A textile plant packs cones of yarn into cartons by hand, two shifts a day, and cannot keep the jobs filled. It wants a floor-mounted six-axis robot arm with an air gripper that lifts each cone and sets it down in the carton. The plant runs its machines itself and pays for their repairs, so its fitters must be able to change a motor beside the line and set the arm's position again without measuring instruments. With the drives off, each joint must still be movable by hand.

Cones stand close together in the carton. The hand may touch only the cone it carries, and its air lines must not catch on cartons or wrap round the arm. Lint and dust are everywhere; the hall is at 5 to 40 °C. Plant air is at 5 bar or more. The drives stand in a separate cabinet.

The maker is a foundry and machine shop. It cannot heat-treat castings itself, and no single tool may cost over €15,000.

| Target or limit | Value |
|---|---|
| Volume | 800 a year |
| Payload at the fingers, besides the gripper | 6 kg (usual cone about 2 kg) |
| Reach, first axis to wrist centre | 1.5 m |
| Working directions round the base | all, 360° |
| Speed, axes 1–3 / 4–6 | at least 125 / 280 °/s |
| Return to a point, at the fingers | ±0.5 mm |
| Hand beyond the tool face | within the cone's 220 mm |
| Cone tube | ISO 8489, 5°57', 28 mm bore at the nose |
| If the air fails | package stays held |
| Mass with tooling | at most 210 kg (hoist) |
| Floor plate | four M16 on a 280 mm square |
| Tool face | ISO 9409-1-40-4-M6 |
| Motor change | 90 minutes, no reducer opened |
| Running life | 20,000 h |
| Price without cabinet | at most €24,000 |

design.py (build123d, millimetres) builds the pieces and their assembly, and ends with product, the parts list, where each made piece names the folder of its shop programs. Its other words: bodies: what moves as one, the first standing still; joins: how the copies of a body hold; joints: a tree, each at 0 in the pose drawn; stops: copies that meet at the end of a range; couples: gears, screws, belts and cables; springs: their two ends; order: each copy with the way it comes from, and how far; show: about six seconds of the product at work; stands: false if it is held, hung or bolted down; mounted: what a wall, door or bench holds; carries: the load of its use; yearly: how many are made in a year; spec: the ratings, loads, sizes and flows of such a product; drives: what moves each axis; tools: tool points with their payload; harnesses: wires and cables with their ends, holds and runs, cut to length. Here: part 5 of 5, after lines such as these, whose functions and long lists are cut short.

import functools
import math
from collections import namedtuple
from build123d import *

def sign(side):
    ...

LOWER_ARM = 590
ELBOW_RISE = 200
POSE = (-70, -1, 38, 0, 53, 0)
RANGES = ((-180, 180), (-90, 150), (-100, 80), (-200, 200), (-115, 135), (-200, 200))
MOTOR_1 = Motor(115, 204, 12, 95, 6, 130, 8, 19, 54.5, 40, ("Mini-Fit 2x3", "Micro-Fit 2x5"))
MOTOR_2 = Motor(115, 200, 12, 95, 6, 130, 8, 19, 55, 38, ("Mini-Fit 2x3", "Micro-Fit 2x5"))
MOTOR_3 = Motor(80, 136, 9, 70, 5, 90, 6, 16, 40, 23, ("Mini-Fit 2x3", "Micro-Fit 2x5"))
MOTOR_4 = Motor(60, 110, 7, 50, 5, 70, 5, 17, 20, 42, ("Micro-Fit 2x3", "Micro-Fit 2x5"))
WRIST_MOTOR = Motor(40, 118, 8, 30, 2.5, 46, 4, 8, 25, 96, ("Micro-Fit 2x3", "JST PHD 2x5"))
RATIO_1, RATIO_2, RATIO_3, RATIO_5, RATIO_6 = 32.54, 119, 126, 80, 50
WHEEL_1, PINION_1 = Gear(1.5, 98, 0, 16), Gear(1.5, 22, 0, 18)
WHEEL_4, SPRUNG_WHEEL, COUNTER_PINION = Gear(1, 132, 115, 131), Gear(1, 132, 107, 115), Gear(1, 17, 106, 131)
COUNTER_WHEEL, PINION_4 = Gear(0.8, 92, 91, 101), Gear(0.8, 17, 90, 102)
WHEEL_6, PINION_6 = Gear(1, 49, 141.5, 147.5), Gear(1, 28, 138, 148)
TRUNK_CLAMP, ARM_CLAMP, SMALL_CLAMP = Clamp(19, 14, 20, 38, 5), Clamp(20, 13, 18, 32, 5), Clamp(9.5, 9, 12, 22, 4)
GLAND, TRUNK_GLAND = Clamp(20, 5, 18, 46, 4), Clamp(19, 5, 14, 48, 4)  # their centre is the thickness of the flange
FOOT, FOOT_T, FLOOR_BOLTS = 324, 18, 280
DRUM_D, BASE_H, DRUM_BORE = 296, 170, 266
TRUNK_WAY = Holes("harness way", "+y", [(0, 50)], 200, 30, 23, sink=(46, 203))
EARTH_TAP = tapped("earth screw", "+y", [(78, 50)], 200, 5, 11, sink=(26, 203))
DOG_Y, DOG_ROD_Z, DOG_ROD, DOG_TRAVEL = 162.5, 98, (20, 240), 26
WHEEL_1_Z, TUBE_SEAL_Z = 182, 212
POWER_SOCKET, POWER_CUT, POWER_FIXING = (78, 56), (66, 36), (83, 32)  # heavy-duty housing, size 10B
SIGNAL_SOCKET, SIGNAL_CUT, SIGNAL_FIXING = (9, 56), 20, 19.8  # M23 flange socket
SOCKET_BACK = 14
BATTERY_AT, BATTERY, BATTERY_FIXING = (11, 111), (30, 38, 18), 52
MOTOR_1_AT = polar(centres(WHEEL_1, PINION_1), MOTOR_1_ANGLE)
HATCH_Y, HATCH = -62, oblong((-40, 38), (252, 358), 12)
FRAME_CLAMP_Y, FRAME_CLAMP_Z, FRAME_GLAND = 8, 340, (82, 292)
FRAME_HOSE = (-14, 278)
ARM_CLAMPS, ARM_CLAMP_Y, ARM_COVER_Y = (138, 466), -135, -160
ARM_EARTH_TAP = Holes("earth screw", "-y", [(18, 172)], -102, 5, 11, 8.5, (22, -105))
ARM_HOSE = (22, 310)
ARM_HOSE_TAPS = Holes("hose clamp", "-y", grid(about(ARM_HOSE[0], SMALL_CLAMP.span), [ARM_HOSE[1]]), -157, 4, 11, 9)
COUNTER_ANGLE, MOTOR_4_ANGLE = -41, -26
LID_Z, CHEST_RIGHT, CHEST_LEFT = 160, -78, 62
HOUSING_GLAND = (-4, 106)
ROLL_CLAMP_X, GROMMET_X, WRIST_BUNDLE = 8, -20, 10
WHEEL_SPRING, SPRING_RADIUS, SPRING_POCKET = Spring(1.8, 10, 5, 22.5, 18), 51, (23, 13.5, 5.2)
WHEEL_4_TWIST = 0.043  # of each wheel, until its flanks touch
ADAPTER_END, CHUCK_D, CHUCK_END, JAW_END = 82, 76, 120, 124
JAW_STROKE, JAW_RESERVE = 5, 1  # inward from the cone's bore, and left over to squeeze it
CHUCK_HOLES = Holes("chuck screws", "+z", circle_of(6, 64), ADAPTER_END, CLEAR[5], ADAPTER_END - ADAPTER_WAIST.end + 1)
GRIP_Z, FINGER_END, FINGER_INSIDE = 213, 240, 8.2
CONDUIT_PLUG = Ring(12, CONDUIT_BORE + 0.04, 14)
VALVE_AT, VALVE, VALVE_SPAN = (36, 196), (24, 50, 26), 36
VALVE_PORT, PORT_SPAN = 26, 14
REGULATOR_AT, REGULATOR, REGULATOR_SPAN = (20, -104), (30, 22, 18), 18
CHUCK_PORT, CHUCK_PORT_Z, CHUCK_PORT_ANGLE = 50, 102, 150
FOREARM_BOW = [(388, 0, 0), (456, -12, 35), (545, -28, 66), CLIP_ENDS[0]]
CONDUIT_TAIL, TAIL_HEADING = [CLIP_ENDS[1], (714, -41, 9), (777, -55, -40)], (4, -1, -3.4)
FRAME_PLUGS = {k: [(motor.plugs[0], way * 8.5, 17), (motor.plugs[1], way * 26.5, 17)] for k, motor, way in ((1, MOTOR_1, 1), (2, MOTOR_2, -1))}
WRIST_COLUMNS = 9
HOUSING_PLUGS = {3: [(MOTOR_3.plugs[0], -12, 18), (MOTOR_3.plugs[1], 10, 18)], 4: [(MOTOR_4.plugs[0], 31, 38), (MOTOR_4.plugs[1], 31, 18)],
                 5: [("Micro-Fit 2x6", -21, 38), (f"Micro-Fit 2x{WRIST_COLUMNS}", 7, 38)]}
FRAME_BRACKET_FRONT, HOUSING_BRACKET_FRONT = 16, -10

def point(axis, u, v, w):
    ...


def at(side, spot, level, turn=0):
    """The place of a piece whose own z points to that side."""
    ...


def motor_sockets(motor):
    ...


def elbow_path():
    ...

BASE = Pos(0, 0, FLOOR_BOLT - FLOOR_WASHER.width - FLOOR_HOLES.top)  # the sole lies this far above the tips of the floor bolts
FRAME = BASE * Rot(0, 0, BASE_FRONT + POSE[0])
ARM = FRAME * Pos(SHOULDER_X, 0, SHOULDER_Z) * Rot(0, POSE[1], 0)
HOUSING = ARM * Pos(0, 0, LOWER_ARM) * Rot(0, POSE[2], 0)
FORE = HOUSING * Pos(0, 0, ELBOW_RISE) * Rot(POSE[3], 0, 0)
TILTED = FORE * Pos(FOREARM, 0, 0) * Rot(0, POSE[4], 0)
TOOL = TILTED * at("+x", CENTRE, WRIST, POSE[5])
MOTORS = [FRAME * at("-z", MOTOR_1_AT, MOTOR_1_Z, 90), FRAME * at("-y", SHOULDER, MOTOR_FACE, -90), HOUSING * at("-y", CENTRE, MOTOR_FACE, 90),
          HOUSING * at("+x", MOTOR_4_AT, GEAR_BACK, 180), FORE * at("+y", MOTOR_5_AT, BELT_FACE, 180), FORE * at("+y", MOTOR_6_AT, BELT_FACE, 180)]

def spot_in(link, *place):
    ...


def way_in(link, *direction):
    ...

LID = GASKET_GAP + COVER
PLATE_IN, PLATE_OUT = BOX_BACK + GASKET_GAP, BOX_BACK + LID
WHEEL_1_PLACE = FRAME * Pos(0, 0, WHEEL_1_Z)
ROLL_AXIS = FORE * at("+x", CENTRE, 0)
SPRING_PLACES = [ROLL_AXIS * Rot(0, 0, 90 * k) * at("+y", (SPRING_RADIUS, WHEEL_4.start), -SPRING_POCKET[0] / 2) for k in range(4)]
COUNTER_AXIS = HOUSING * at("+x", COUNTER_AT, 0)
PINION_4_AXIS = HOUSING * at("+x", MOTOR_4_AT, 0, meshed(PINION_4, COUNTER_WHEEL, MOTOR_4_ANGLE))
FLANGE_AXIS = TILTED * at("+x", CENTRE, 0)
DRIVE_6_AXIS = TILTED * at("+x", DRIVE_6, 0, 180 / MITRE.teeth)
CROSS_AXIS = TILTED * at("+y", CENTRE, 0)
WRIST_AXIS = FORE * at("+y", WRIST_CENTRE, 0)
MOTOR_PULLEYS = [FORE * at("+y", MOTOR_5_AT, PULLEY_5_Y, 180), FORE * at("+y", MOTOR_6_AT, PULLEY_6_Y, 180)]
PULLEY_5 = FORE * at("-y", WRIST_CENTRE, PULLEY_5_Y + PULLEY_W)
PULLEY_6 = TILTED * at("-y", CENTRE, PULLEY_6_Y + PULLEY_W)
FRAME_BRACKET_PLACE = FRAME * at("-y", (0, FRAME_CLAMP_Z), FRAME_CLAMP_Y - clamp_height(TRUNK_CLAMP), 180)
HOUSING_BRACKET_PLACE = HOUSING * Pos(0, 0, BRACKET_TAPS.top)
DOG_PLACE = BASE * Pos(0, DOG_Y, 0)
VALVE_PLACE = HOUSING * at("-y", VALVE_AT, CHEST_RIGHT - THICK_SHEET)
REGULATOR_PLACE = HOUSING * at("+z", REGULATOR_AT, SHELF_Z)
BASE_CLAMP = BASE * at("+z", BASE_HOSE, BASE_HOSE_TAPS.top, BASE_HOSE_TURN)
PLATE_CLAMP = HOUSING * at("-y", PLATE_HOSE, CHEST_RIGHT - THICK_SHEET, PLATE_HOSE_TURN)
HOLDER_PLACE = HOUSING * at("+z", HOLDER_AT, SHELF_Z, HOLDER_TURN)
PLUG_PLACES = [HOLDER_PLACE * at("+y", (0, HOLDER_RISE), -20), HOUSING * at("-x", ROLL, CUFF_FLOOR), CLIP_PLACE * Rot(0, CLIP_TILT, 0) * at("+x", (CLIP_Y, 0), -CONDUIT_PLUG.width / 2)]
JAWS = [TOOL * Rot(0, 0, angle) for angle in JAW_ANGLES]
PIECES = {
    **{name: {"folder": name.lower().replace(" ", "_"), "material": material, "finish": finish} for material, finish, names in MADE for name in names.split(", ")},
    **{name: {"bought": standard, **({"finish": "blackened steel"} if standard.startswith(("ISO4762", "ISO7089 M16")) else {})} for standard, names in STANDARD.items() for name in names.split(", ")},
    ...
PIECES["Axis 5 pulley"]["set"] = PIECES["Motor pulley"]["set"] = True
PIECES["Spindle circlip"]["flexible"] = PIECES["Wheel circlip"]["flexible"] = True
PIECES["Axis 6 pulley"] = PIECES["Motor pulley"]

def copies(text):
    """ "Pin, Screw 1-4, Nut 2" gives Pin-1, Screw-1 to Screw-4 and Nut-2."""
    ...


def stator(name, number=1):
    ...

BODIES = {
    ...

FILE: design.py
    "upper arm": f"Upper arm housing, Axis 3 reducer case, Axis 3 reducer screw 1-16, Elbow V ring, {stator('Axis 3')}, {stator('Axis 4')}, Axis 3 motor seal, Axis 4 motor seal, "
                 "Axis 3 motor screw 1-4, Axis 4 motor screw 1-4, Countershaft bearing outer, Front countershaft bearing outer, Rear spindle bearing outer, Front spindle bearing outer, "
                 "Bearing retainer, Retainer screw 1-5, Bore cap, Bore cap screw 1-2, Gear cover, Cover dowel 1-2, "
                 "Gear cover screw 1-8, Spindle seal, Oil plug 4-7, Oil plug 10, Housing gasket, Housing cover, Cable grommet, Housing cover screw 1-8, Small clamp 3-4, Small clamp screw 1-2, "
                 "Plate clamp screw 1-2, Plate clamp nut 1-2, Axis 3 reducer seal, Rear spindle seal, Countershaft shim, Cable entry 2, "
                 "Cable entry screw 3-4, Hose plate, Hose plate screw 1-3, Conduit holder, Air regulator, Shelf screw 1-4, Air valve, Valve screw 1-2, Elbow conduit, Conduit plug 1-2, "
                 "Swivel cuff, Lead boot 3-4, Cable hood, Cable hood screw 1-4, Housing plug bracket, Plug bracket screw 1-2",
    "forearm": "Forearm, Spindle, Spindle wheel, Spindle wheel screw 1-8, Forearm screw 1-8, Rear spindle bearing inner, Front spindle bearing inner, Hose liner, Hose mouth, Forearm cover, "
               f"Forearm cover screw 1-4, {stator('Wrist', '1-2')}, Motor plate 1-2, Wrist motor screw 1-4, Motor plate screw 1-4, Timing belt, Axis 6 belt, Axis 5 reducer case, "
               "Axis 5 reducer screw 1-12, Belt cover, Belt cover screw 1-9, Hose strip, Hose strip screw 1-2, Conduit clip, Conduit clip screw 1-2, Forearm conduit, Conduit plug 3, "
               "Swivel bush, Conduit end cuff, Wheel spring 1-4, Wheel circlip, Spindle circlip, Preload sleeve, Sleeve seal, Spindle shim, Hose mouth screw 1-3",
    "wrist": "Tilt housing, Axis 5 reducer hub, Tilt screw 1-8, Cross shaft bearing outer, Rear drive bearing outer, Front drive bearing outer, Drive bearing washer, Drive shim 1-2, Axis 6 gearbox, Tilt cap, Wrist damper, "
             "Wrist damper sleeve 1-2, Wrist damper washer 1-2, Wrist damper screw 1-2, Head dowel 1-2, Input seal, Wrist head, Wrist head screw 1-4, Bearing cap, Bearing cap screw 1-8, Flange seal",
    "hand": "Tool flange, Axis 6 gearbox output, Tool flange screw 1-12, Tool pin, Gripper adapter, Tool screw 1-4, Air chuck, Chuck screw 1-6, Chuck nut 1-6, Yarn cone",
    "centre wheel": "Centre wheel, Axis 1 reducer input, Centre wheel screw 1-6",
    "rotor 1": "Axis 1 rotor, Axis 1 pinion, Pinion washer, Pinion screw",
    "rotor 2": "Axis 2 rotor, Axis 2 reducer input, Input gear screw",
    "rotor 3": "Axis 3 rotor, Axis 3 reducer input, Input gear screw 2",
    "countershaft": "Countershaft, Counter wheel, Countershaft bearing inner, Front countershaft bearing inner",
    "sprung wheel": "Sprung wheel",
    "rotor 4": "Axis 4 rotor, Axis 4 pinion, Pinion pin",
    "wave generator": "Wave generator, Axis 5 pulley, Large pulley flange, Axis 5 pulley screw 1-4, Cross shaft bearing outer 2",
    "rotor 5": "Wrist rotor, Motor pulley, Small pulley flange, Pulley screw",
    "gearbox input": "Axis 6 gearbox input, Axis 6 wheel",
    "pinion 6": "Drive shaft, Axis 6 pinion, Drive shaft key, Mitre gear 2, Rear drive bearing inner, Front drive bearing inner",
    "cross shaft": "Cross shaft, Cross shaft key, Mitre gear, Cross shaft bearing inner 1-2, Axis 6 pulley, Small pulley flange 3, Pulley screw 3",
    "rotor 6": "Wrist rotor 2, Motor pulley 2, Small pulley flange 2, Pulley screw 2",
    "stop dog": "Stop dog",
    **{f"jaw {k}": f"Chuck jaw {k}, Finger {k}, Finger screw {k}, Long finger screw {k}" for k in (1, 2, 3)}}
JOINS = {
    "press": [  # dowels (m6 in H7) and the outer rings of the small bearings, which slide in their seats (H7), are drawn at their nominal size
        ("Base", "Stop rod"), ("Stop rod", "Stop buffer 1-2"), ("Frame", "Tube seal, Shoulder V ring"), ("Lower arm", "Hub cap 1-2, Stop pin 1-2, Elbow stop pin"), ("Axis 4 rotor", "Pinion pin"),
        *[(pin, f"Damper {k}") for k, pin in enumerate(("Stop pin", "Stop pin 2", "Elbow stop pin"), 1)],
        ("Upper arm housing", "Elbow V ring, Rear spindle seal, Cover dowel 1-2, Rear spindle bearing outer"), ("Gear cover", "Spindle seal, Front spindle bearing outer"),
        ("Countershaft", "Counter wheel, Countershaft bearing inner, Front countershaft bearing inner"),
        ("Spindle", "Rear spindle bearing inner, Front spindle bearing inner"),
        ("Cross shaft", "Cross shaft bearing inner 1-2"), ("Tilt housing", "Tilt cap, Head dowel 1-2"),
        ("Drive shaft", "Axis 6 pinion, Rear drive bearing inner, Front drive bearing inner"), ("Axis 6 gearbox input", "Axis 6 wheel"), ("Wrist head", "Input seal"),
        ("Bearing cap", "Flange seal"), ("Tool flange", "Tool pin"), ("Elbow conduit", "Conduit plug 1-2"), ("Forearm conduit", "Conduit plug 3, Conduit end cuff")],
    "glue": [("Connector plate", "Button membrane, Warning plate"), ("Hose mouth", "Hose liner"), ("Hose liner", "Swivel bush"),
             ("Cross shaft", "Mitre gear"), ("Drive shaft", "Mitre gear 2")],  # a flat carries each gear's torque and a shoulder its thrust
    "stake": [("Small pulley flange", "Motor pulley"), ("Small pulley flange 2", "Motor pulley 2"), ("Small pulley flange 3", "Axis 6 pulley"), ("Large pulley flange", "Axis 5 pulley")],
    "snap": [("Frame", "Window cap, Lead boot 1-2"), ("Lower arm", "Window cap 2-3"), ("Upper arm housing", "Lead boot 3-4"), ("Housing cover", "Cable grommet"),
             ("Spindle", "Spindle circlip, Wheel circlip")],
    "solder": [("Brake release board", "Brake button 1-6")],
    "clamp": [("Conduit holder", "Elbow conduit"), ("Swivel cuff", "Elbow conduit"), ("Conduit clip", "Forearm conduit")]}

# ---------------------------------------------------------------- joints and drives
X, Y, Z = (1, 0, 0), (0, 1, 0), (0, 0, 1)
LINKS = ["base", "frame", "lower arm", "upper arm", "forearm", "wrist", "hand"]


def hinge(name, on, moves, place, axis=Z):
    return {"name": name, "type": "hinge", "on": on, "moves": moves, "at": spot_in(place, 0, 0, 0), "axis": way_in(place, *axis)}

JOINTS = [
    *[{**hinge(f"axis {k + 1}", LINKS[k], LINKS[k + 1], place, axis), "range": [end - POSE[k] for end in RANGES[k]]}
      for k, (place, axis) in enumerate(((FRAME * Pos(0, 0, BASE_H), Z), (ARM, Y), (HOUSING, Y), (FORE, X), (TILTED, Y), (TOOL, Z)))],
    *[hinge(body, on, body, place) for body, on, place in (
        ("centre wheel", "frame", WHEEL_1_PLACE), ("rotor 1", "frame", FRAME * at("+z", MOTOR_1_AT, WHEEL_1_Z)), ("rotor 2", "frame", MOTORS[1]), ("rotor 3", "upper arm", MOTORS[2]),
        ("countershaft", "upper arm", COUNTER_AXIS), ("rotor 4", "upper arm", MOTORS[3]), ("wave generator", "forearm", WRIST_AXIS), ("rotor 5", "forearm", MOTORS[4]),
        ("pinion 6", "wrist", DRIVE_6_AXIS), ("gearbox input", "wrist", FLANGE_AXIS), ("cross shaft", "wrist", CROSS_AXIS), ("rotor 6", "forearm", MOTORS[5]))],
    *[{**hinge(f"jaw {k + 1}", "hand", f"jaw {k + 1}", place * Pos(0, 0, CHUCK_END), X), "type": "slide", "range": [-JAW_STROKE, JAW_RESERVE]} for k, place in enumerate(JAWS)],
    {**hinge("sprung wheel", "forearm", "sprung wheel", ROLL_AXIS * Pos(0, 0, SPRUNG_WHEEL.start)), "range": [-2 * WHEEL_4_TWIST, 0]},
    {**hinge("stop dog", "base", "stop dog", DOG_PLACE * Pos(0, 0, DOG_ROD_Z), X), "type": "slide", "range": [-DOG_TRAVEL, DOG_TRAVEL]}]  # it stays where the frame's lug leaves it


def couple(follows, drive, between, **how):
    return {"follows": follows, "drive": drive, "between": copies(between), **how}


COUPLES = [
    couple("centre wheel", "axis 1", "Axis 1 reducer input, Axis 1 reducer hub", ratio=-RATIO_1, unit=True),
    couple("rotor 1", "centre wheel", "Axis 1 pinion, Centre wheel", ratio=-WHEEL_1.teeth / PINION_1.teeth),
    couple("rotor 2", "axis 2", "Axis 2 reducer input, Axis 2 reducer hub", ratio=-RATIO_2, unit=True),
    couple("rotor 3", "axis 3", "Axis 3 reducer input, Axis 3 reducer hub", ratio=RATIO_3, unit=True),
    couple("countershaft", "axis 4", "Countershaft, Spindle wheel", ratio=-WHEEL_4.teeth / COUNTER_PINION.teeth),
    couple("rotor 4", "countershaft", "Axis 4 pinion, Counter wheel", ratio=-COUNTER_WHEEL.teeth / PINION_4.teeth),
    couple("wave generator", "axis 5", "Wave generator, Axis 5 reducer hub", ratio=-RATIO_5, unit=True),
    couple("rotor 5", "wave generator", "Motor pulley, Axis 5 pulley", belt="Timing belt-1"),
    couple("gearbox input", "axis 6", "Axis 6 gearbox input, Axis 6 gearbox output", ratio=-RATIO_6, unit=True),
    couple("pinion 6", "gearbox input", "Axis 6 pinion, Axis 6 wheel", ratio=-WHEEL_6.teeth / PINION_6.teeth),
    couple("cross shaft", "pinion 6", "Mitre gear 1-2", ratio=-1),
    couple("rotor 6", "cross shaft", "Motor pulley 2, Axis 6 pulley", belt="Axis 6 belt-1")]  # it also turns with axis 5, which the controller takes out
DRIVES = [
    *[{"joint": f"axis {k + 1}", "by": copies(by), "rated": rated, "peak": peak, "speed": speed, "brake": True} for k, (by, rated, peak, speed) in enumerate((
        ("Axis 1 motor, Axis 1 rotor", 475, 1225, 144), ("Axis 2 motor, Axis 2 rotor", 500, 1029, 140), ("Axis 3 motor, Axis 3 rotor", 240, 612, 153),
        ("Axis 4 motor, Axis 4 rotor", 47, 140, 320), ("Wrist motor, Wrist rotor", 36, 96, 380), ("Wrist motor 2, Wrist rotor 2", 21, 44, 460)))],
    *[{"joint": f"jaw {k}", "by": copies(f"Air chuck, Chuck jaw {k}"), "rated": 200, "peak": 270, "speed": 60} for k in (1, 2, 3)]]
DRIVES[5]["with"] = "axis 5"


# ---------------------------------------------------------------- order of assembly
def put(text, link=None, side=None, travel=60):
    step = {"put": [text] if text.startswith("@") else copies(text)}
    return {**step, "from": way_in(link, *point(side, 0, 0, sign(side))), "travel": travel} if side else step


def led(text, link, *moves):
    """A step of several straight moves, from its place outward."""
    return {**put(text), "path": [way_in(link, *move) for move in moves]}


def group(name, *steps):
    return {"group": name, "steps": list(steps)}


def rings(name, number=1):
    return f"{name} bearing inner {number}, {name} bearing outer {number}"


def motor_group(k, *fittings, last=()):
    return group(f"motor {k}", put(f"{stator(f'Axis {k}')}, Axis {k} rotor"), *[put(fitting, MOTORS[k - 1], "+z", 80) for fitting in fittings], *last)


def reducer_group(k):
    return group(f"reducer {k}", put(f"Axis {k} reducer case, Axis {k} reducer hub"), put(f"Axis {k} reducer seal", ARM, "+y"))


def wrist_motor_group(k):
    return group(f"motor {k + 4}", put(f"{stator('Wrist', k)}, Wrist rotor {k}"), put(f"Motor plate {k}", FORE, "+y"), put(f"Wrist motor screw {2 * k - 1}-{2 * k}", FORE, "+y"),
                 put(f"@pulley {k}", FORE, "+y"), put(f"Pulley screw {k}", FORE, "-x"))


ORDER = [
    put("Base"), put("Cable tube", BASE, "+z", 100), put("Tube foot seal, Drain seal", BASE, "+z", 130), put("Oil plug 9", BASE, "+x"),
    put("Stop dog, Stop buffer 1-2", BASE, "+z", 100), put("Stop rod", BASE, "+x", 260),
    group("reducer 1", put("Axis 1 reducer hub, Axis 1 reducer case, Axis 1 reducer input"), put("Centre wheel", BASE, "+z"), put("Centre wheel screw 1-6", BASE, "+z"),
          put("Axis 1 reducer seal", BASE, "+z")),
    group("frame", put("Frame"), put("Tube seal", BASE, "-z", 120), put("@reducer 1", BASE, "-z", 120), put("Frame screw 1-8", BASE, "-z", 90), put("Oil plug", BASE, "+z", 200),
          put("Oil plug 8", FRAME, "+x"), put("Inspection plug", FRAME, "+y")),
    put("@frame", BASE, "+z", 150), put("Base screw 1-9", BASE, "-z", 130),
    *[{**put(f"{name} {pair}"), "path": [[0, 0, 50], [way * FOOT, 0, 0]]} for name in ("Floor washer", "Floor bolt") for pair, way in (("1-2", -1), ("3-4", 1))],
    # Each motor's leads are fed through their hole while it still stands off its seat; the boot goes over their plugs and is pushed home from inside.
    motor_group(1, "Large motor seal", "Axis 1 pinion", "Pinion washer", "Pinion screw"), led("@motor 1", FRAME, (0, 0, 70), (0, 200, 0)),
    put("Axis 1 motor screw 1-4", BASE, "+z", 360), put("Lead boot", FRAME, "-y", 120),
    reducer_group(2), put("@reducer 2", FRAME, "-y", 100), put("Axis 2 reducer screw 1-16", FRAME, "-y"),
    motor_group(2, "Large motor seal 2", "Axis 2 reducer input", "Input gear screw"), put("@motor 2", FRAME, "+y", 180), put("Axis 2 motor screw 1-4", FRAME, "+y", 230),
    led("Lead boot 2", FRAME, (0, 0, -45), (0, -69, 0), (110, 0, 0)), put("Oil plug 2-3", FRAME, "+y", 230), put("Shoulder V ring", FRAME, "-y"),
    group("lower arm", put("Lower arm"), put("Stop pin 1-2, Elbow stop pin", ARM, "+y"), put("Damper 1-3", ARM, "+y"), put("Window cap 2-3", ARM, "+y")),
    put("@lower arm", ARM, "-y"), put("Shoulder washer", ARM, "-y"), put("Shoulder screw 1-12", ARM, "-y", 80),
    group("countershaft", put("Countershaft"), put("Counter wheel", HOUSING, "-x"), put(rings("Countershaft"), HOUSING, "-x"), put(rings("Front countershaft"), HOUSING, "+x")),
    group("rear bearing", put(rings("Rear spindle")), put("Bearing retainer", HOUSING, "+x")),
    group("spindle", put("Spindle"), *[put(name, HOUSING, "-x", 80) for name in ("Spindle wheel", "Spindle wheel screw 1-8", "Wheel spring 1-4", "Sprung wheel", "Wheel circlip",
                                                                                "@rear bearing", "Spindle circlip")]),
    group("gear set", put("@spindle"), put("@countershaft", HOUSING * Rot(COUNTER_ANGLE, 0, 0), "+y")),
    reducer_group(3), motor_group(3, "Axis 3 motor seal", "Axis 3 reducer input", "Input gear screw 2"),
    motor_group(4, "Axis 4 motor seal", "Axis 4 pinion", last=[put("Pinion pin", PINION_4_AXIS, "+x")]),
    # Housing and gear cover are warmed to 80 C, so that the outer rings of the spindle's bearings drop in.
    group("upper arm", put("Upper arm housing"), put("@reducer 3", HOUSING, "-y", 100), put("Axis 3 reducer screw 1-16", HOUSING, "-y"),
          put("Elbow V ring", HOUSING, "-y"), put("Rear spindle seal", HOUSING, "+x", 80), put("Cover dowel 1-2", HOUSING, "+x"), put("@gear set", HOUSING, "+x", 80),
          put("Retainer screw 1-5", HOUSING, "-x", 160), put("Countershaft shim", HOUSING, "+x", 80), put("Gear cover", HOUSING, "+x", 100), put("Gear cover screw 1-8", HOUSING, "+x", 100),
          *[put(name, HOUSING, "+x") for name in ("Oil plug 10", rings("Front spindle"), "Preload sleeve", "Sleeve seal", "Spindle seal")],
          put("Housing plug bracket", HOUSING, "+z", 130), put("Plug bracket screw 1-2", HOUSING, "+z", 130),
          put("Oil plug 4-7", HOUSING, "+y", 160), put("@motor 3", HOUSING, "+y", 160), put("Axis 3 motor screw 1-4", HOUSING, "+y", 170),
          led("@motor 4", HOUSING, (-42, 0, 0), (0, 120, 0)), put("Axis 4 motor screw 1-4", HOUSING, "-x", 160),
          led("Lead boot 3", HOUSING, (0, 0, 38), (0, -14, 0), (0, 0, 100)), led("Lead boot 4", HOUSING, (0, -36, 0), (0, 0, 170))),
    put("@upper arm", ARM, "+y"), put("Elbow washer", ARM, "-y"), put("Elbow screw 1-10", ARM, "-y", 80), put("Hub cap 1-2", ARM, "-y"),
    put("Spindle shim", FORE, "+x"), put("Forearm", FORE, "+x"), put("Forearm screw 1-8", FORE, "+x", 220),
    group("hose liner", put("Hose mouth"), put("Hose liner", FORE, "-x"), put("Swivel bush, Swivel cuff", FORE, "-x")), put("@hose liner", FORE, "+x", 280),
    put("Hose mouth screw 1-3", FORE, "+x"),
    put("Axis 5 reducer case, Axis 5 reducer hub, Wave generator", FORE, "+y"), put("Axis 5 reducer screw 1-12", FORE, "+y"),
    group("cross shaft", put("Cross shaft"), put(rings("Cross shaft"), TILTED, "-y")),
    group("tilt housing", put("Tilt housing"), put("@cross shaft", TILTED, "+y"), put("Mitre gear", TILTED, "-y"),
          put("Wrist damper", TILTED, "+y"), *[put(f"Wrist damper {name} 1-2", TILTED, "+y") for name in ("sleeve", "washer", "screw")], put("Head dowel 1-2", TILTED, "+x")),
    put("@tilt housing", TILTED, "-y", 80), put("Tilt screw 1-8", TILTED, "-y", 70), put(rings("Cross shaft", 2), FORE, "+y"),
    group("drive shaft", put("Drive shaft"), put(rings("Front drive"), TILTED, "+x"), put("Drive shim", TILTED, "-x", 130), put(rings("Rear drive"), TILTED, "-x"), put("Mitre gear 2", TILTED, "-x"),
          put("Drive shim 2", TILTED, "+x"), put("Drive bearing washer", TILTED, "+x"), put("Drive shaft key", DRIVE_6_AXIS, "+x"), put("Axis 6 pinion", TILTED, "+x")),
    group("head", put("Wrist head"), put("Input seal", TILTED, "-x")),
    put("@drive shaft", TILTED, "+x", 150), put("Tilt cap", TILTED, "-y"), put("@head", TILTED, "+x"), put("Wrist head screw 1-4", TILTED, "+x", 80),
    group("gearbox", put("Axis 6 gearbox, Axis 6 gearbox input, Axis 6 gearbox output"), put("Axis 6 wheel", TILTED, "-x"), put("Tool flange", TILTED, "+x"),
          put("Tool flange screw 1-12", TILTED, "+x")),
    group("bearing cap", put("Bearing cap"), put("Flange seal", TILTED, "+x")),
    put("@gearbox", TILTED, "+x", 80), put("@bearing cap", TILTED, "+x"), put("Bearing cap screw 1-8", TILTED, "+x"),
    *[group(f"pulley {k}", put(pulley_copy), put(flange, place, "+z")) for k, ((flange, pulley_copy), place) in enumerate(zip(JOINS["stake"], (*MOTOR_PULLEYS, PULLEY_6, PULLEY_5)), 1)],
    put("@pulley 4", FORE, "+y"), put("Axis 5 pulley screw 1-4", FORE, "+y"), put("Cross shaft key", TILTED, "+x"), put("@pulley 3", FORE, "+y"), put("Pulley screw 3", TILTED, "+x"),
    wrist_motor_group(1), wrist_motor_group(2), put("@motor 5", FORE, "+y", 150), put("@motor 6", FORE, "+y", 150), put("Motor plate screw 1-4", FORE, "+y"),
    {**put("Timing belt"), "in_place": "wound"}, {**put("Axis 6 belt"), "in_place": "wound"},
    put("Belt cover", FORE, "+y"), put("Belt cover screw 1-9", FORE, "+y"),
    put("Trunk entry", BASE, "+y", 150), put("Trunk entry screw 1-2", BASE, "+y", 150), put("Trunk clamp", FRAME, "-y", 100), put("Frame plug bracket", FRAME, "-y", 100),
    put("Clamp screw 1-2", FRAME, "-y", 100), put("Arm clamp 1-2", ARM, "-y"), put("Earth washer", BASE, "+y", 150), put("Earth screw", BASE, "+y", 150),
    put("Earth washer 2", ARM, "-y", 80), put("Earth screw 2", ARM, "-y", 80), put("Cable entry 2", HOUSING, "-y"), put("Cable entry screw 3-4", HOUSING, "-y"),
    put("Arm cover 1-2", ARM, "-y"), put("Clamp screw 3-6, Arm cover screw 1-4", ARM, "-y"),
    put("Frame gasket", FRAME, "-y", 15), put("Frame cover", FRAME, "-y", 15), put("Frame cover screw 1-6", FRAME, "-y"), put("Cable entry", FRAME, "-y"), put("Cable entry screw 1-2", FRAME, "-y"),
    # The wrist harness's two plugs go through the bore cap, the grommet, the slot of the loose cover and its gasket, and are mated before the cover is laid on.
    put("Bore cap", HOUSING, "-x", 130), put("Housing gasket", HOUSING, "+z", 130), put("Housing cover", HOUSING, "+z", 130),
    put("Bore cap screw 1-2", HOUSING, "-x", 130), put("Housing cover screw 1-8", HOUSING, "+z", 130), put("Cable grommet", HOUSING, "+z", 130),
    put("Small clamp 3", HOUSING, "+z", 130), put("Small clamp screw 1-2", HOUSING, "+z", 130), put("Cable hood", HOUSING, "+z", 130), put("Cable hood screw 1-4", HOUSING, "+z", 130),
    put("Forearm cover", FORE, "-y"), put("Forearm cover screw 1-4", FORE, "-y"),
    group("button unit", put("Brake release board"), put("Brake button 1-6", BASE, "+y")),
    group("connector plate", put("Connector plate"), put("Power socket, Signal socket", BASE, "+y"), put("Power socket screw 1-4, Signal socket screw 1-4", BASE, "+y"),
          put("Standoff screw 1-10", BASE, "+y"), put("Standoff 1-10", BASE, "-y"), put("Measurement board, Battery", BASE, "-y"), put("@button unit", BASE, "-y"),
          put("Board screw 1-10, Battery screw 1-2", BASE, "-y"), put("Button membrane, Warning plate", BASE, "+y")),
    put("Base gasket", BASE, "+y"), put("@connector plate", BASE, "+y"), put("Connector plate screw 1-8", BASE, "+y"), put("Window cap", FRAME, "+x"),
    group("hose plate", put("Hose plate"), put("Conduit holder, Air regulator", HOUSING, "+z"), put("Shelf screw 1-4", HOUSING, "-z"), put("Air valve", HOUSING, "-y"), put("Valve screw 1-2", HOUSING, "+y"),
          put("Small clamp 4", HOUSING, "-y"), put("Plate clamp screw 1-2", HOUSING, "-y"), put("Plate clamp nut 1-2", HOUSING, "+y")),
    put("@hose plate", HOUSING, "-y"), put("Hose plate screw 1-3", HOUSING, "-y"),
    put("Small clamp", BASE, "+z"), put("Hose clamp screw 1-2", BASE, "+z"), put("Small clamp 2, Small clamp 5", ARM, "-y"), put("Hose clamp screw 3-4, Small clamp screw 3-4", ARM, "-y"),
    put("Hose strip", FORE, "-y"), put("Hose strip screw 1-2", FORE, "-y", 30), put("Conduit clip", FORE, "-z"), put("Conduit clip screw 1-2", FORE, "+z"),
    {**put("Elbow conduit"), "in_place": "threaded"}, put("Conduit plug", HOLDER_PLACE, "-y", 30), put("Conduit plug 2", FORE, "+x", 280),
    {**put("Forearm conduit"), "in_place": "threaded"}, {**put("Conduit plug 3"), "along": "Forearm conduit-1"},
    {**put("Conduit end cuff"), "from": way_in(FORE, *Vector(TAIL_HEADING).normalized()), "travel": 30},
    put("Tool pin", TOOL, "+z"), put("Gripper adapter", TOOL, "+z"), put("Tool screw 1-4", TOOL, "+z", 100),
    put("Air chuck, Chuck jaw 1-3", TOOL, "+z"), put("Chuck screw 1-6", TOOL, "+z", 80),
    *[led(f"Chuck nut {k}", TOOL, (0, 0, -12), (*spot, 0)) for k, spot in enumerate(CHUCK_HOLES.spots, 1)], put("Finger 1-3", TOOL, "+z"),
    put("Finger screw 1-3, Long finger screw 1-3", TOOL, "+z", 140), put("Yarn cone", TOOL, "+z", 80)]


# ---------------------------------------------------------------- wiring and air
BRAKE_OHMS = (48, 48, 68, 96, 120, 120)
RESOLVER_PLUGS = {"J3": (9, (1, 2)), "J4": (10, (3, 4)), "J5": (11, (5, 6))}  # columns, which tell the plugs apart, and axes
RESOLVER_PINS = [(1, 6, 4), (2, 7, 5), (3, 8, 9)]  # at a motor: each pair and its screen


def resolver_nets(axis):
    return [("EXC", "GND", "GND"), *[(f"{wave}{axis}P", f"{wave}{axis}N", "GND") for wave in ("SIN", "COS")]]


def shared_pins(axis, columns):
    """Each pair and its screen in a plug for two resolvers; a pair lies across the two rows."""
    second = 1 - axis % 2
    return [(3 * second + k, 3 * second + k + columns, 6 + k + second * columns) for k in (1, 2, 3)]


def run(*stations, **how):
    """Ends, holds and free lengths in turn; (link, x, y, z) is a point on the way."""
    return {"via": [spot_in(*station) if isinstance(station, tuple) else station for station in stations], **how}


def hold(link, place, along, **how):
    return {"at": spot_in(link, *place), "along": way_in(link, *along), **how}


def end(on, by, link, place, out, **how):
    return {"on": on, "by": by, "at": spot_in(link, *place), "out": way_in(link, *out), **how}


# All supplies come from the controller's cabinet, whose stop circuit cuts the drives and drops the brakes.
#   Motor phases   six drives, 230 V: 5.2, 6.8, 3.2, 1.9, 0.9 and 0.9 A, three times that at peak   power socket 1-24, four wires to each motor
#   LIFT           brake contactor, 24 V, 2 A                power socket 26 and 28, brake release board, a pair to each motor's power plug
#   +24V           release by hand, 24 V, 0.5 A a brake      power socket 25 and 27, a transistor for each button of the brake release board
#   +24V, A, B     measurement board, 24 V, 0.1 A, RS-485    signal socket 1-4; three screened pairs from the board to each resolver
#   VBAT           battery, 3.6 V, 0.4 mA in the mean        keeps the turn counts; the board sleeps between samples
#   VALVE          digital output, 24 V, 0.1 A               valve cable, tied to the air supply tube
#   Air            regulator, then valve; without current the valve holds the jaws out, and without air the chuck's check valve and spring do
# The cabinet fuses each supply. Base and lower arm have earth screws; frame, upper arm and forearm are earthed through their motors.
# Each screen has its own pin in every plug, lies on GND at the measurement board and ends open at the resolver.
MOTOR_COPIES = copies("Axis 1 motor, Axis 2 motor, Axis 3 motor, Axis 4 motor, Wrist motor 1-2")
MOTOR_KINDS = (MOTOR_1, MOTOR_2, MOTOR_3, MOTOR_4, WRIST_MOTOR, WRIST_MOTOR)
MOTOR_WIRES = [("AWG16", 5.2), ("AWG16", 6.8), ("0.75 mm2", 3.2), ("0.5 mm2", 1.9), ("0.5 mm2", 0.9), ("0.5 mm2", 0.9)]  # size and amps
INWARD = (0, -1, 0)
KINDS = ("motor", "resolver")


def pair_ends(k, mate=False):
    """The arm harness's panel plugs, which snap into a bracket, or the plugs that mate with them."""
    bracket, place, front, plugs = (("Frame plug bracket-1", FRAME_BRACKET_PLACE, FRAME_BRACKET_FRONT, FRAME_PLUGS) if k in FRAME_PLUGS else
                                    ("Housing plug bracket-1", HOUSING_BRACKET_PLACE, HOUSING_BRACKET_FRONT, HOUSING_PLUGS))
    return {f"{kind}{k}": end(bracket, plug, place, (u, front, h), Y if mate else INWARD, row=way_in(place, *X), keyed="by colour, and labelled", after="Clamp screw-1",
                              **({"mates": f"Arm.{kind}{k}"} if mate else {})) for kind, (plug, u, h) in zip(KINDS, plugs[k])}


def motor_ends(k):
    motor, place = MOTOR_KINDS[k - 1], MOTORS[k - 1]
    return {f"at {kind}{k}": end(MOTOR_COPIES[k - 1], plug if k > 4 else "lead", place, socket, X, row=way_in(place, *Z), keyed="by the length of its branch, and labelled")
            for kind, plug, socket in zip(KINDS, motor.plugs, motor_sockets(motor))}


def phase_wires(k, start, finish):
    """start and finish: an end, and how many of its pins come before this motor's."""
    size, amps = MOTOR_WIRES[k - 1]
    return [[net, f"{start[0]}.{start[1] + pin}", f"{finish[0]}.{finish[1] + pin}", f"{size} PTFE 600 V flex {colour}", amps * (net != "PE")]
            for pin, (net, colour) in enumerate(((f"U{k}", "brown"), (f"V{k}", "black"), (f"W{k}", "grey"), ("PE", "green-yellow")), 1)]


def brake_wires(k, start, pins, finish):
    return [[net, f"{start}.{pin}", f"{finish[0]}.{finish[1] + last}", f"AWG24 PTFE flex {colour}", 24 / BRAKE_OHMS[k - 1]]
            for pin, last, net, colour in zip(pins, (5, 6), (f"BRK{k}", "GND"), ("red", "blue"))]


def resolver_pairs(k, start, start_pins, finish, finish_pins):
    return [{"kind": "2x0.08 screened PTFE robot cable, twisted pair", "d": 2.4, "from": start, "to": finish,
             "cores": [[net, str(a), str(b), colour, 0.02] for net, a, b, colour in zip(*pair, ("white", "brown", "grey"))]}
            for pair in zip(resolver_nets(k), start_pins, finish_pins)]


def power_plug(k):
    return (f"motor{k}", 0) if k < 6 else ("motor5", 6)


def resolver_plug(k):
    return (f"resolver{k}", RESOLVER_PINS) if k < 5 else ("resolver5", shared_pins(k, WRIST_COLUMNS))


def motor_harness(name, axes, runs, kinds=KINDS, **more):
    """From the plug pairs to the motors."""
    wires, cables, ends = [], [], pair_ends(axes[0], mate=True)
    for k in axes:
        plug, before = power_plug(k)
        if "motor" in kinds:
            wires += phase_wires(k, (plug, before), (f"at motor{k}", 0)) + brake_wires(k, plug, (before + 5, before + 6), (f"at motor{k}", 0))
        if "resolver" in kinds:
            cables += resolver_pairs(k, *resolver_plug(k), f"at resolver{k}", RESOLVER_PINS)
        ends |= motor_ends(k)
    ends = {label: place for label, place in ends.items() if any(kind in label for kind in kinds)}
    return {"name": name, "after": "Belt cover screw-1", "ends": ends, "runs": runs, "wires": wires, "cables": cables, **more}


ARM_HARNESS = {
    "name": "Arm", "after": "Belt cover screw-1",
    "ends": {
        "power": end("Connector plate-1", "heavy-duty 42", BASE, (POWER_SOCKET[0], PLATE_OUT - SOCKET_BACK, POWER_SOCKET[1]), INWARD, drawn="Power socket-1", amps=16, fitted_in_place=True),
        "earth": end("Earth screw-1", "ring M5", BASE, point("y", *EARTH_TAP.spots[0], EARTH_TAP.top), Z, row=Y),
        "arm earth": end("Earth screw-2", "ring M5", ARM, point("y", *ARM_EARTH_TAP.spots[0], ARM_EARTH_TAP.top), Z, row=way_in(ARM, *INWARD)),
        "release": {"board": "Brake release board-1", "ref": "J1"}, "brakes": {"board": "Brake release board-1", "ref": "J2"},
        **{ref: {"board": "Measurement board-1", "ref": ref} for ref in RESOLVER_PLUGS}, **{name: plug for k in range(1, 6) for name, plug in pair_ends(k).items()}},
    "holds": {
        "base": hold(BASE, point("y", *TRUNK_WAY.spots[0], TRUNK_WAY.top + TRUNK_GLAND.length / 2), Y, by="Trunk entry-1"),
        "frame": hold(FRAME, (0, FRAME_CLAMP_Y - TRUNK_CLAMP.centre, FRAME_CLAMP_Z), Z, by="Trunk clamp-1"),
        "frame exit": hold(FRAME, point("y", *FRAME_GLAND, HATCH_Y - GLAND.length / 2), Y, by="Cable entry-1"),
        **{name: hold(ARM, (0, ARM_CLAMP_Y - ARM_CLAMP.centre, z), Z, by=clamp) for name, z, clamp in zip(("arm foot", "arm head"), ARM_CLAMPS, copies("Arm clamp 1-2"))},
        "housing": hold(HOUSING, point("y", *HOUSING_GLAND, CHEST_RIGHT - GLAND.length / 2), Y, by="Cable entry-2")},
    "runs": [
        *[run(name, length, "base") for name, length in (("power", 170), ("brakes", 148), ("J3", 170), ("J4", 145), ("J5", 130))],
        run("power", 110, (BASE, 95, 255, 80), "release"), run("power", 148, (BASE, 78, 228, 92), "earth"),
        run("base", 492, (BASE, 0, 90, 40), (BASE, 0, 16, 55), (BASE, 0, 0, 110), (BASE, 0, 0, 200), "frame"),  # loose, greased wires take the twist of axis 1
        *[run("frame", length, (FRAME, x, -20, 388), name) for name, length, x in (("resolver1", 130, -14), ("motor1", 125, -5), ("motor2", 125, 5), ("resolver2", 130, 14))],
        run("frame", 235, (FRAME, 40, -4, 395), (FRAME, 80, -8, 345), "frame exit", cover="braid"),
        run("frame exit", 470, (FRAME, 85, -175, 305), (FRAME, 135, -215, 400), (ARM, 0, -160, 60), "arm foot", cover="conduit 16"),
        run("arm foot", 150, (ARM, 16, -128, 220), "arm earth"),
        run("arm foot", 335, (ARM, 0, -130, 300), "arm head", cover="braid"),
        run("arm head", 470, (ARM, 0, -185, LOWER_ARM - 30), (HOUSING, -4, -265, 50), (HOUSING, -4, -200, 118), "housing", cover="conduit 16"),
        *[run("housing", length, f"{kind}{k}") for k, lengths in ((3, (70, 75)), (4, (85, 85)), (5, (75, 75))) for kind, length in zip(KINDS, lengths)]],
    "wires": [
        ["PE", "power.29", "earth.1", "1.5 mm2 green-yellow"], ["PE", "power.30", "arm earth.1", "0.75 mm2 PTFE flex green-yellow"],
        *[[net, f"power.{24 + k}", f"release.{k}", f"AWG20 {colour}", 2] for k, (net, colour) in enumerate((("+24V", "red"), ("LIFT", "orange"), ("GND", "blue"), ("GND", "blue")), 1)],
        *[wire for k in range(1, 7) for wire in phase_wires(k, ("power", 4 * k - 4), power_plug(k)) + brake_wires(k, "brakes", (k, k + 7), power_plug(k))]],
    "cables": [pair for ref, (columns, axes) in RESOLVER_PLUGS.items() for k in axes for pair in resolver_pairs(k, ref, shared_pins(k, columns), *resolver_plug(k))]}
MOTOR_LEADS = [motor_harness(f"{kind.capitalize()} {k} lead", [k], [run(f"{kind}{k}", length, *way, f"at {kind}{k}", cover="sleeve")], [kind], after=f"Axis {k} motor screw-1")
               for k, lengths, *way in ((1, (115, 130), (FRAME, 18, -24, 272)), (2, (320, 310), (FRAME, 60, -34, 262), (FRAME, 135, 0, 270)), (3, (80, 85)), (4, (80, 80)))
               for kind, length in zip(KINDS, lengths)]
WRIST_HARNESS = motor_harness(
    "Wrist", [5, 6],
    [*[run(f"{kind}5", length, "fork", cover="sleeve") for kind, length in zip(KINDS, (40, 62))],
     run("fork", 52, (HOUSING, GROMMET_X, 0, LID_Z + LID), "roll", cover="braid"),
     run("roll", 270, (HOUSING, 130, 0, ELBOW_RISE - 24), "liner", cover="braid"),  # greased in their loose braid, the wires wind round the liner
     *[run("liner", 63, f"at {kind}5", cover="braid") for kind in KINDS], *[run("liner", 108, (FORE, 282, -27, 4), f"at {kind}6", cover="braid") for kind in KINDS]],
    holds={"fork": hold(HOUSING, (-29, 6, 150), (0.3, -0.4, 1)), "roll": hold(HOUSING, (ROLL_CLAMP_X, 0, LID_Z + LID + SMALL_CLAMP.centre), X, by="Small clamp-3"),
           "liner": hold(FORE, (256, 0, -22.3), X, tie="Hose liner-1")})
SIGNAL_LEAD = {
    "name": "Signal lead", "after": "Board screw-1",
    "ends": {"socket": end("Connector plate-1", "M23 12", BASE, (SIGNAL_SOCKET[0], PLATE_OUT - SOCKET_BACK, SIGNAL_SOCKET[1]), INWARD, drawn="Signal socket-1"),
             "board": {"board": "Measurement board-1", "ref": "J1"}},
    "runs": [run("socket", 130, (BASE, -20, 268, 90), "board", cover="twisted")],
    "wires": [[net, f"socket.{k}", f"board.{k}", f"AWG24 {colour}", 0.1] for k, (net, colour) in enumerate((("+24V", "red"), ("GND", "blue"), ("A", "white"), ("B", "green")), 1)]}
BATTERY_LEAD = {
    "name": "Battery lead", "after": "Board screw-1",
    "ends": {"battery": end("Battery-1", "lead", BASE, (BATTERY_AT[0], PLATE_IN - BATTERY[2], BATTERY_AT[1]), INWARD), "board": {"board": "Measurement board-1", "ref": "J2"}},
    "runs": [run("battery", 60, "board", cover="twisted")],
    "wires": [["VBAT", "battery.1", "board.1", "AWG26 red", 0.01], ["GND", "battery.2", "board.2", "AWG26 black", 0.01]]}
PORTS = TOOL * Rot(0, 0, CHUCK_PORT_ANGLE)
GRIPPER_AIR = {
    "name": "Gripper air",
    "ends": {"valve": end("Air valve-1", "fitting", VALVE_PLACE, (VALVE_PORT, 0, VALVE[2] / 2), X, row=way_in(VALVE_PLACE, *Y), pitch=PORT_SPAN),
             "chuck": end("Air chuck-1", "fitting", PORTS, (CHUCK_PORT, 0, CHUCK_PORT_Z), X, row=way_in(PORTS, *Y), pitch=PORT_SPAN)},
    "holds": {name: hold(place, (0, 0, CONDUIT_PLUG.width / 2), Z, by=plug) for name, place, plug in zip(("holder", "swivel", "clip"), PLUG_PLACES, copies("Conduit plug 1-3"))},
    "runs": [
        run("valve", 250, (HOUSING, 115, -120, 205), (HOUSING, 120, -155, 250), (HOUSING, 88, -165, 298), "holder"),
        run("holder", 912, *[(HOUSING, *elbow_path() @ (k / 32)) for k in range(1, 32)], "swivel", dressed=True, **{"in": "Elbow conduit-1"}),
        run("swivel", 538, *[(FORE, *p) for p in FOREARM_BOW], "clip"),
        run("clip", 485, *[(FORE, *p) for p in CONDUIT_TAIL], (TILTED, 159, -50, 62), (TILTED, 259, -50, 80), (TILTED, 300, -55, 65), "chuck")],
    "cables": [{"kind": "blue PU hose", "d": 6, "from": "valve", "to": "chuck"}] * 2}
FLOOR_LOOP = [(-195, 220, 35), (-203, 140, 15), (-210, 55, 7), (-205, 15, 45), (-195, 55, 115), (-168, 125, 165)]
AIR_SUPPLY = {
    "name": "Air supply",
    "ends": {"cabinet": {"by": "open", "at": spot_in(BASE, -172, 352, 100), "out": [-0.1, -1, -0.1]},
             "inlet": end("Air regulator-1", "fitting", REGULATOR_PLACE, (REGULATOR_SPAN / 2, -VALVE_PORT, REGULATOR[2] / 2 + 2), INWARD),
             "coil": end("Air valve-1", "lead", VALVE_PLACE, (0, VALVE[1] / 2 + 13, VALVE[2] + 6), Z)},
    "holds": {"base": hold(BASE_CLAMP, (0, 0, SMALL_CLAMP.centre), Y, by="Small clamp-1"),
              "frame": hold(FRAME, point("y", *FRAME_HOSE, HATCH_Y - LID - SMALL_CLAMP.centre), X, by="Small clamp-5"),
              "arm": hold(ARM, point("y", *ARM_HOSE, ARM_HOSE_TAPS.top - SMALL_CLAMP.centre), Z, by="Small clamp-2"),
              "plate": hold(PLATE_CLAMP, (0, 0, SMALL_CLAMP.centre), Y, by="Small clamp-4")},
    "runs": [
        run("cabinet", 590, *[(BASE, *p) for p in FLOOR_LOOP], "base", cover="ties"),
        run("base", 700, (BASE, -75, 305, 190), (BASE, 30, 345, 205), (BASE, 125, 290, 230), (BASE, 135, 190, 255), (FRAME, -95, -85, 275), "frame", cover="ties"),
        run("frame", 612, (FRAME, 38, -112, 290), (FRAME, 85, -190, 380), (ARM, 30, -192, 61), (ARM, 58, -182, 163), (ARM, 40, -170, 245), "arm", cover="ties"),
        run("arm", 520, (ARM, 10, -180, LOWER_ARM), (HOUSING, -70, -135, 110), "plate", cover="ties"),
        run("plate", 225, (HOUSING, 20, -160, 280), "inlet"), run("plate", 150, (HOUSING, 0, -140, 245), "coil")],
    "cables": [{"kind": "blue PU hose", "d": 6, "from": "cabinet", "to": "inlet"},
               {"kind": "2x0.14 robot cable", "d": 3.5, "from": "cabinet", "to": "coil", "cores": [["VALVE", "1", "1", "brown", 0.1], ["GND", "2", "2", "blue", 0.1]]}]}
VALVE_FEED = {
    "name": "Valve feed",
    "ends": {"outlet": end("Air regulator-1", "fitting", REGULATOR_PLACE, (-REGULATOR_SPAN / 2, -VALVE_PORT, REGULATOR[2] / 2 + 2), INWARD),
             "valve": end("Air valve-1", "fitting", VALVE_PLACE, (-VALVE_PORT, 0, VALVE[2] / 2), (-1, 0, 0))},
    "runs": [run("outlet", 195, (HOUSING, -5, -165, 270), (HOUSING, -28, -120, 212), "valve")],
    "cables": [{"kind": "blue PU hose", "d": 6, "from": "outlet", "to": "valve"}]}
HARNESSES = [ARM_HARNESS, *MOTOR_LEADS, WRIST_HARNESS, SIGNAL_LEAD, BATTERY_LEAD, GRIPPER_AIR, AIR_SUPPLY, VALVE_FEED]


def pose(seconds, *angles, jaws=0):
    return {"move": {**{f"axis {k + 1}": angle for k, angle in enumerate(angles)}, **{f"jaw {k}": jaws for k in (1, 2, 3)}}, "seconds": seconds}


product = {
    "name": "Six-axis industrial robot arm with a cone gripper",
    "yearly": 800,
    "pieces": PIECES,
    "bodies": {body: copies(text) for body, text in BODIES.items()},
    # The threadlocker on all screws above the base and the flange sealant under the gear cover, wrist head and bearing cap are not listed
    "joins": [[copy, *copies(seat), kind] for kind, seats in JOINS.items() for seat, text in seats for copy in copies(text)],
    "joints": JOINTS,
    "couples": COUPLES,
    "drives": DRIVES,
    "stops": [{"joint": "stop dog", "at": travel, "between": copies(f"Stop dog, Stop buffer {k}")} for k, travel in ((1, -DOG_TRAVEL), (2, DOG_TRAVEL))],
    "springs": [{"copy": f"Wheel spring-{k}", "from": ["forearm", spot_in(place, 0, 0, 0)], "to": ["sprung wheel", spot_in(place, 0, 0, WHEEL_SPRING.fitted)]}
                for k, place in enumerate(SPRING_PLACES, 1)],
    "tools": [{"on": "Tool flange-1", "at": spot_in(TOOL, 0, 0, GRIP_Z), "payload_kg": 6}],  # at the fingers, on top of the gripper's own weight
    "harnesses": HARNESSES,
    "order": ORDER,
    "show": [pose(0.8, 0, -6, -18, 0, 24, 0), pose(1.4, 110, 10, -22, 0, 12, 90), pose(0.7, 110, 28, -8, 0, -20, 90), pose(0.3, 110, 28, -8, 0, -20, 90, jaws=-JAW_STROKE),
             pose(0.3, 110, 28, -8, 0, -20, 90), pose(1.3, 50, -12, -35, 70, -25, -60), pose(1, 0, -6, -18, 0, 24, 0), pose(0.7, 0, 0, 0, 0, 0, 0)],
    "carries": [{"on": ["Tool flange-1"], "newtons": 60}],
    "stands": False,
    "mounted": copies("Base, Floor bolt 1-4"),
    "spec": {"grams": 174000, "mates": [["Tool flange-1", "PCD 40"]]},
}
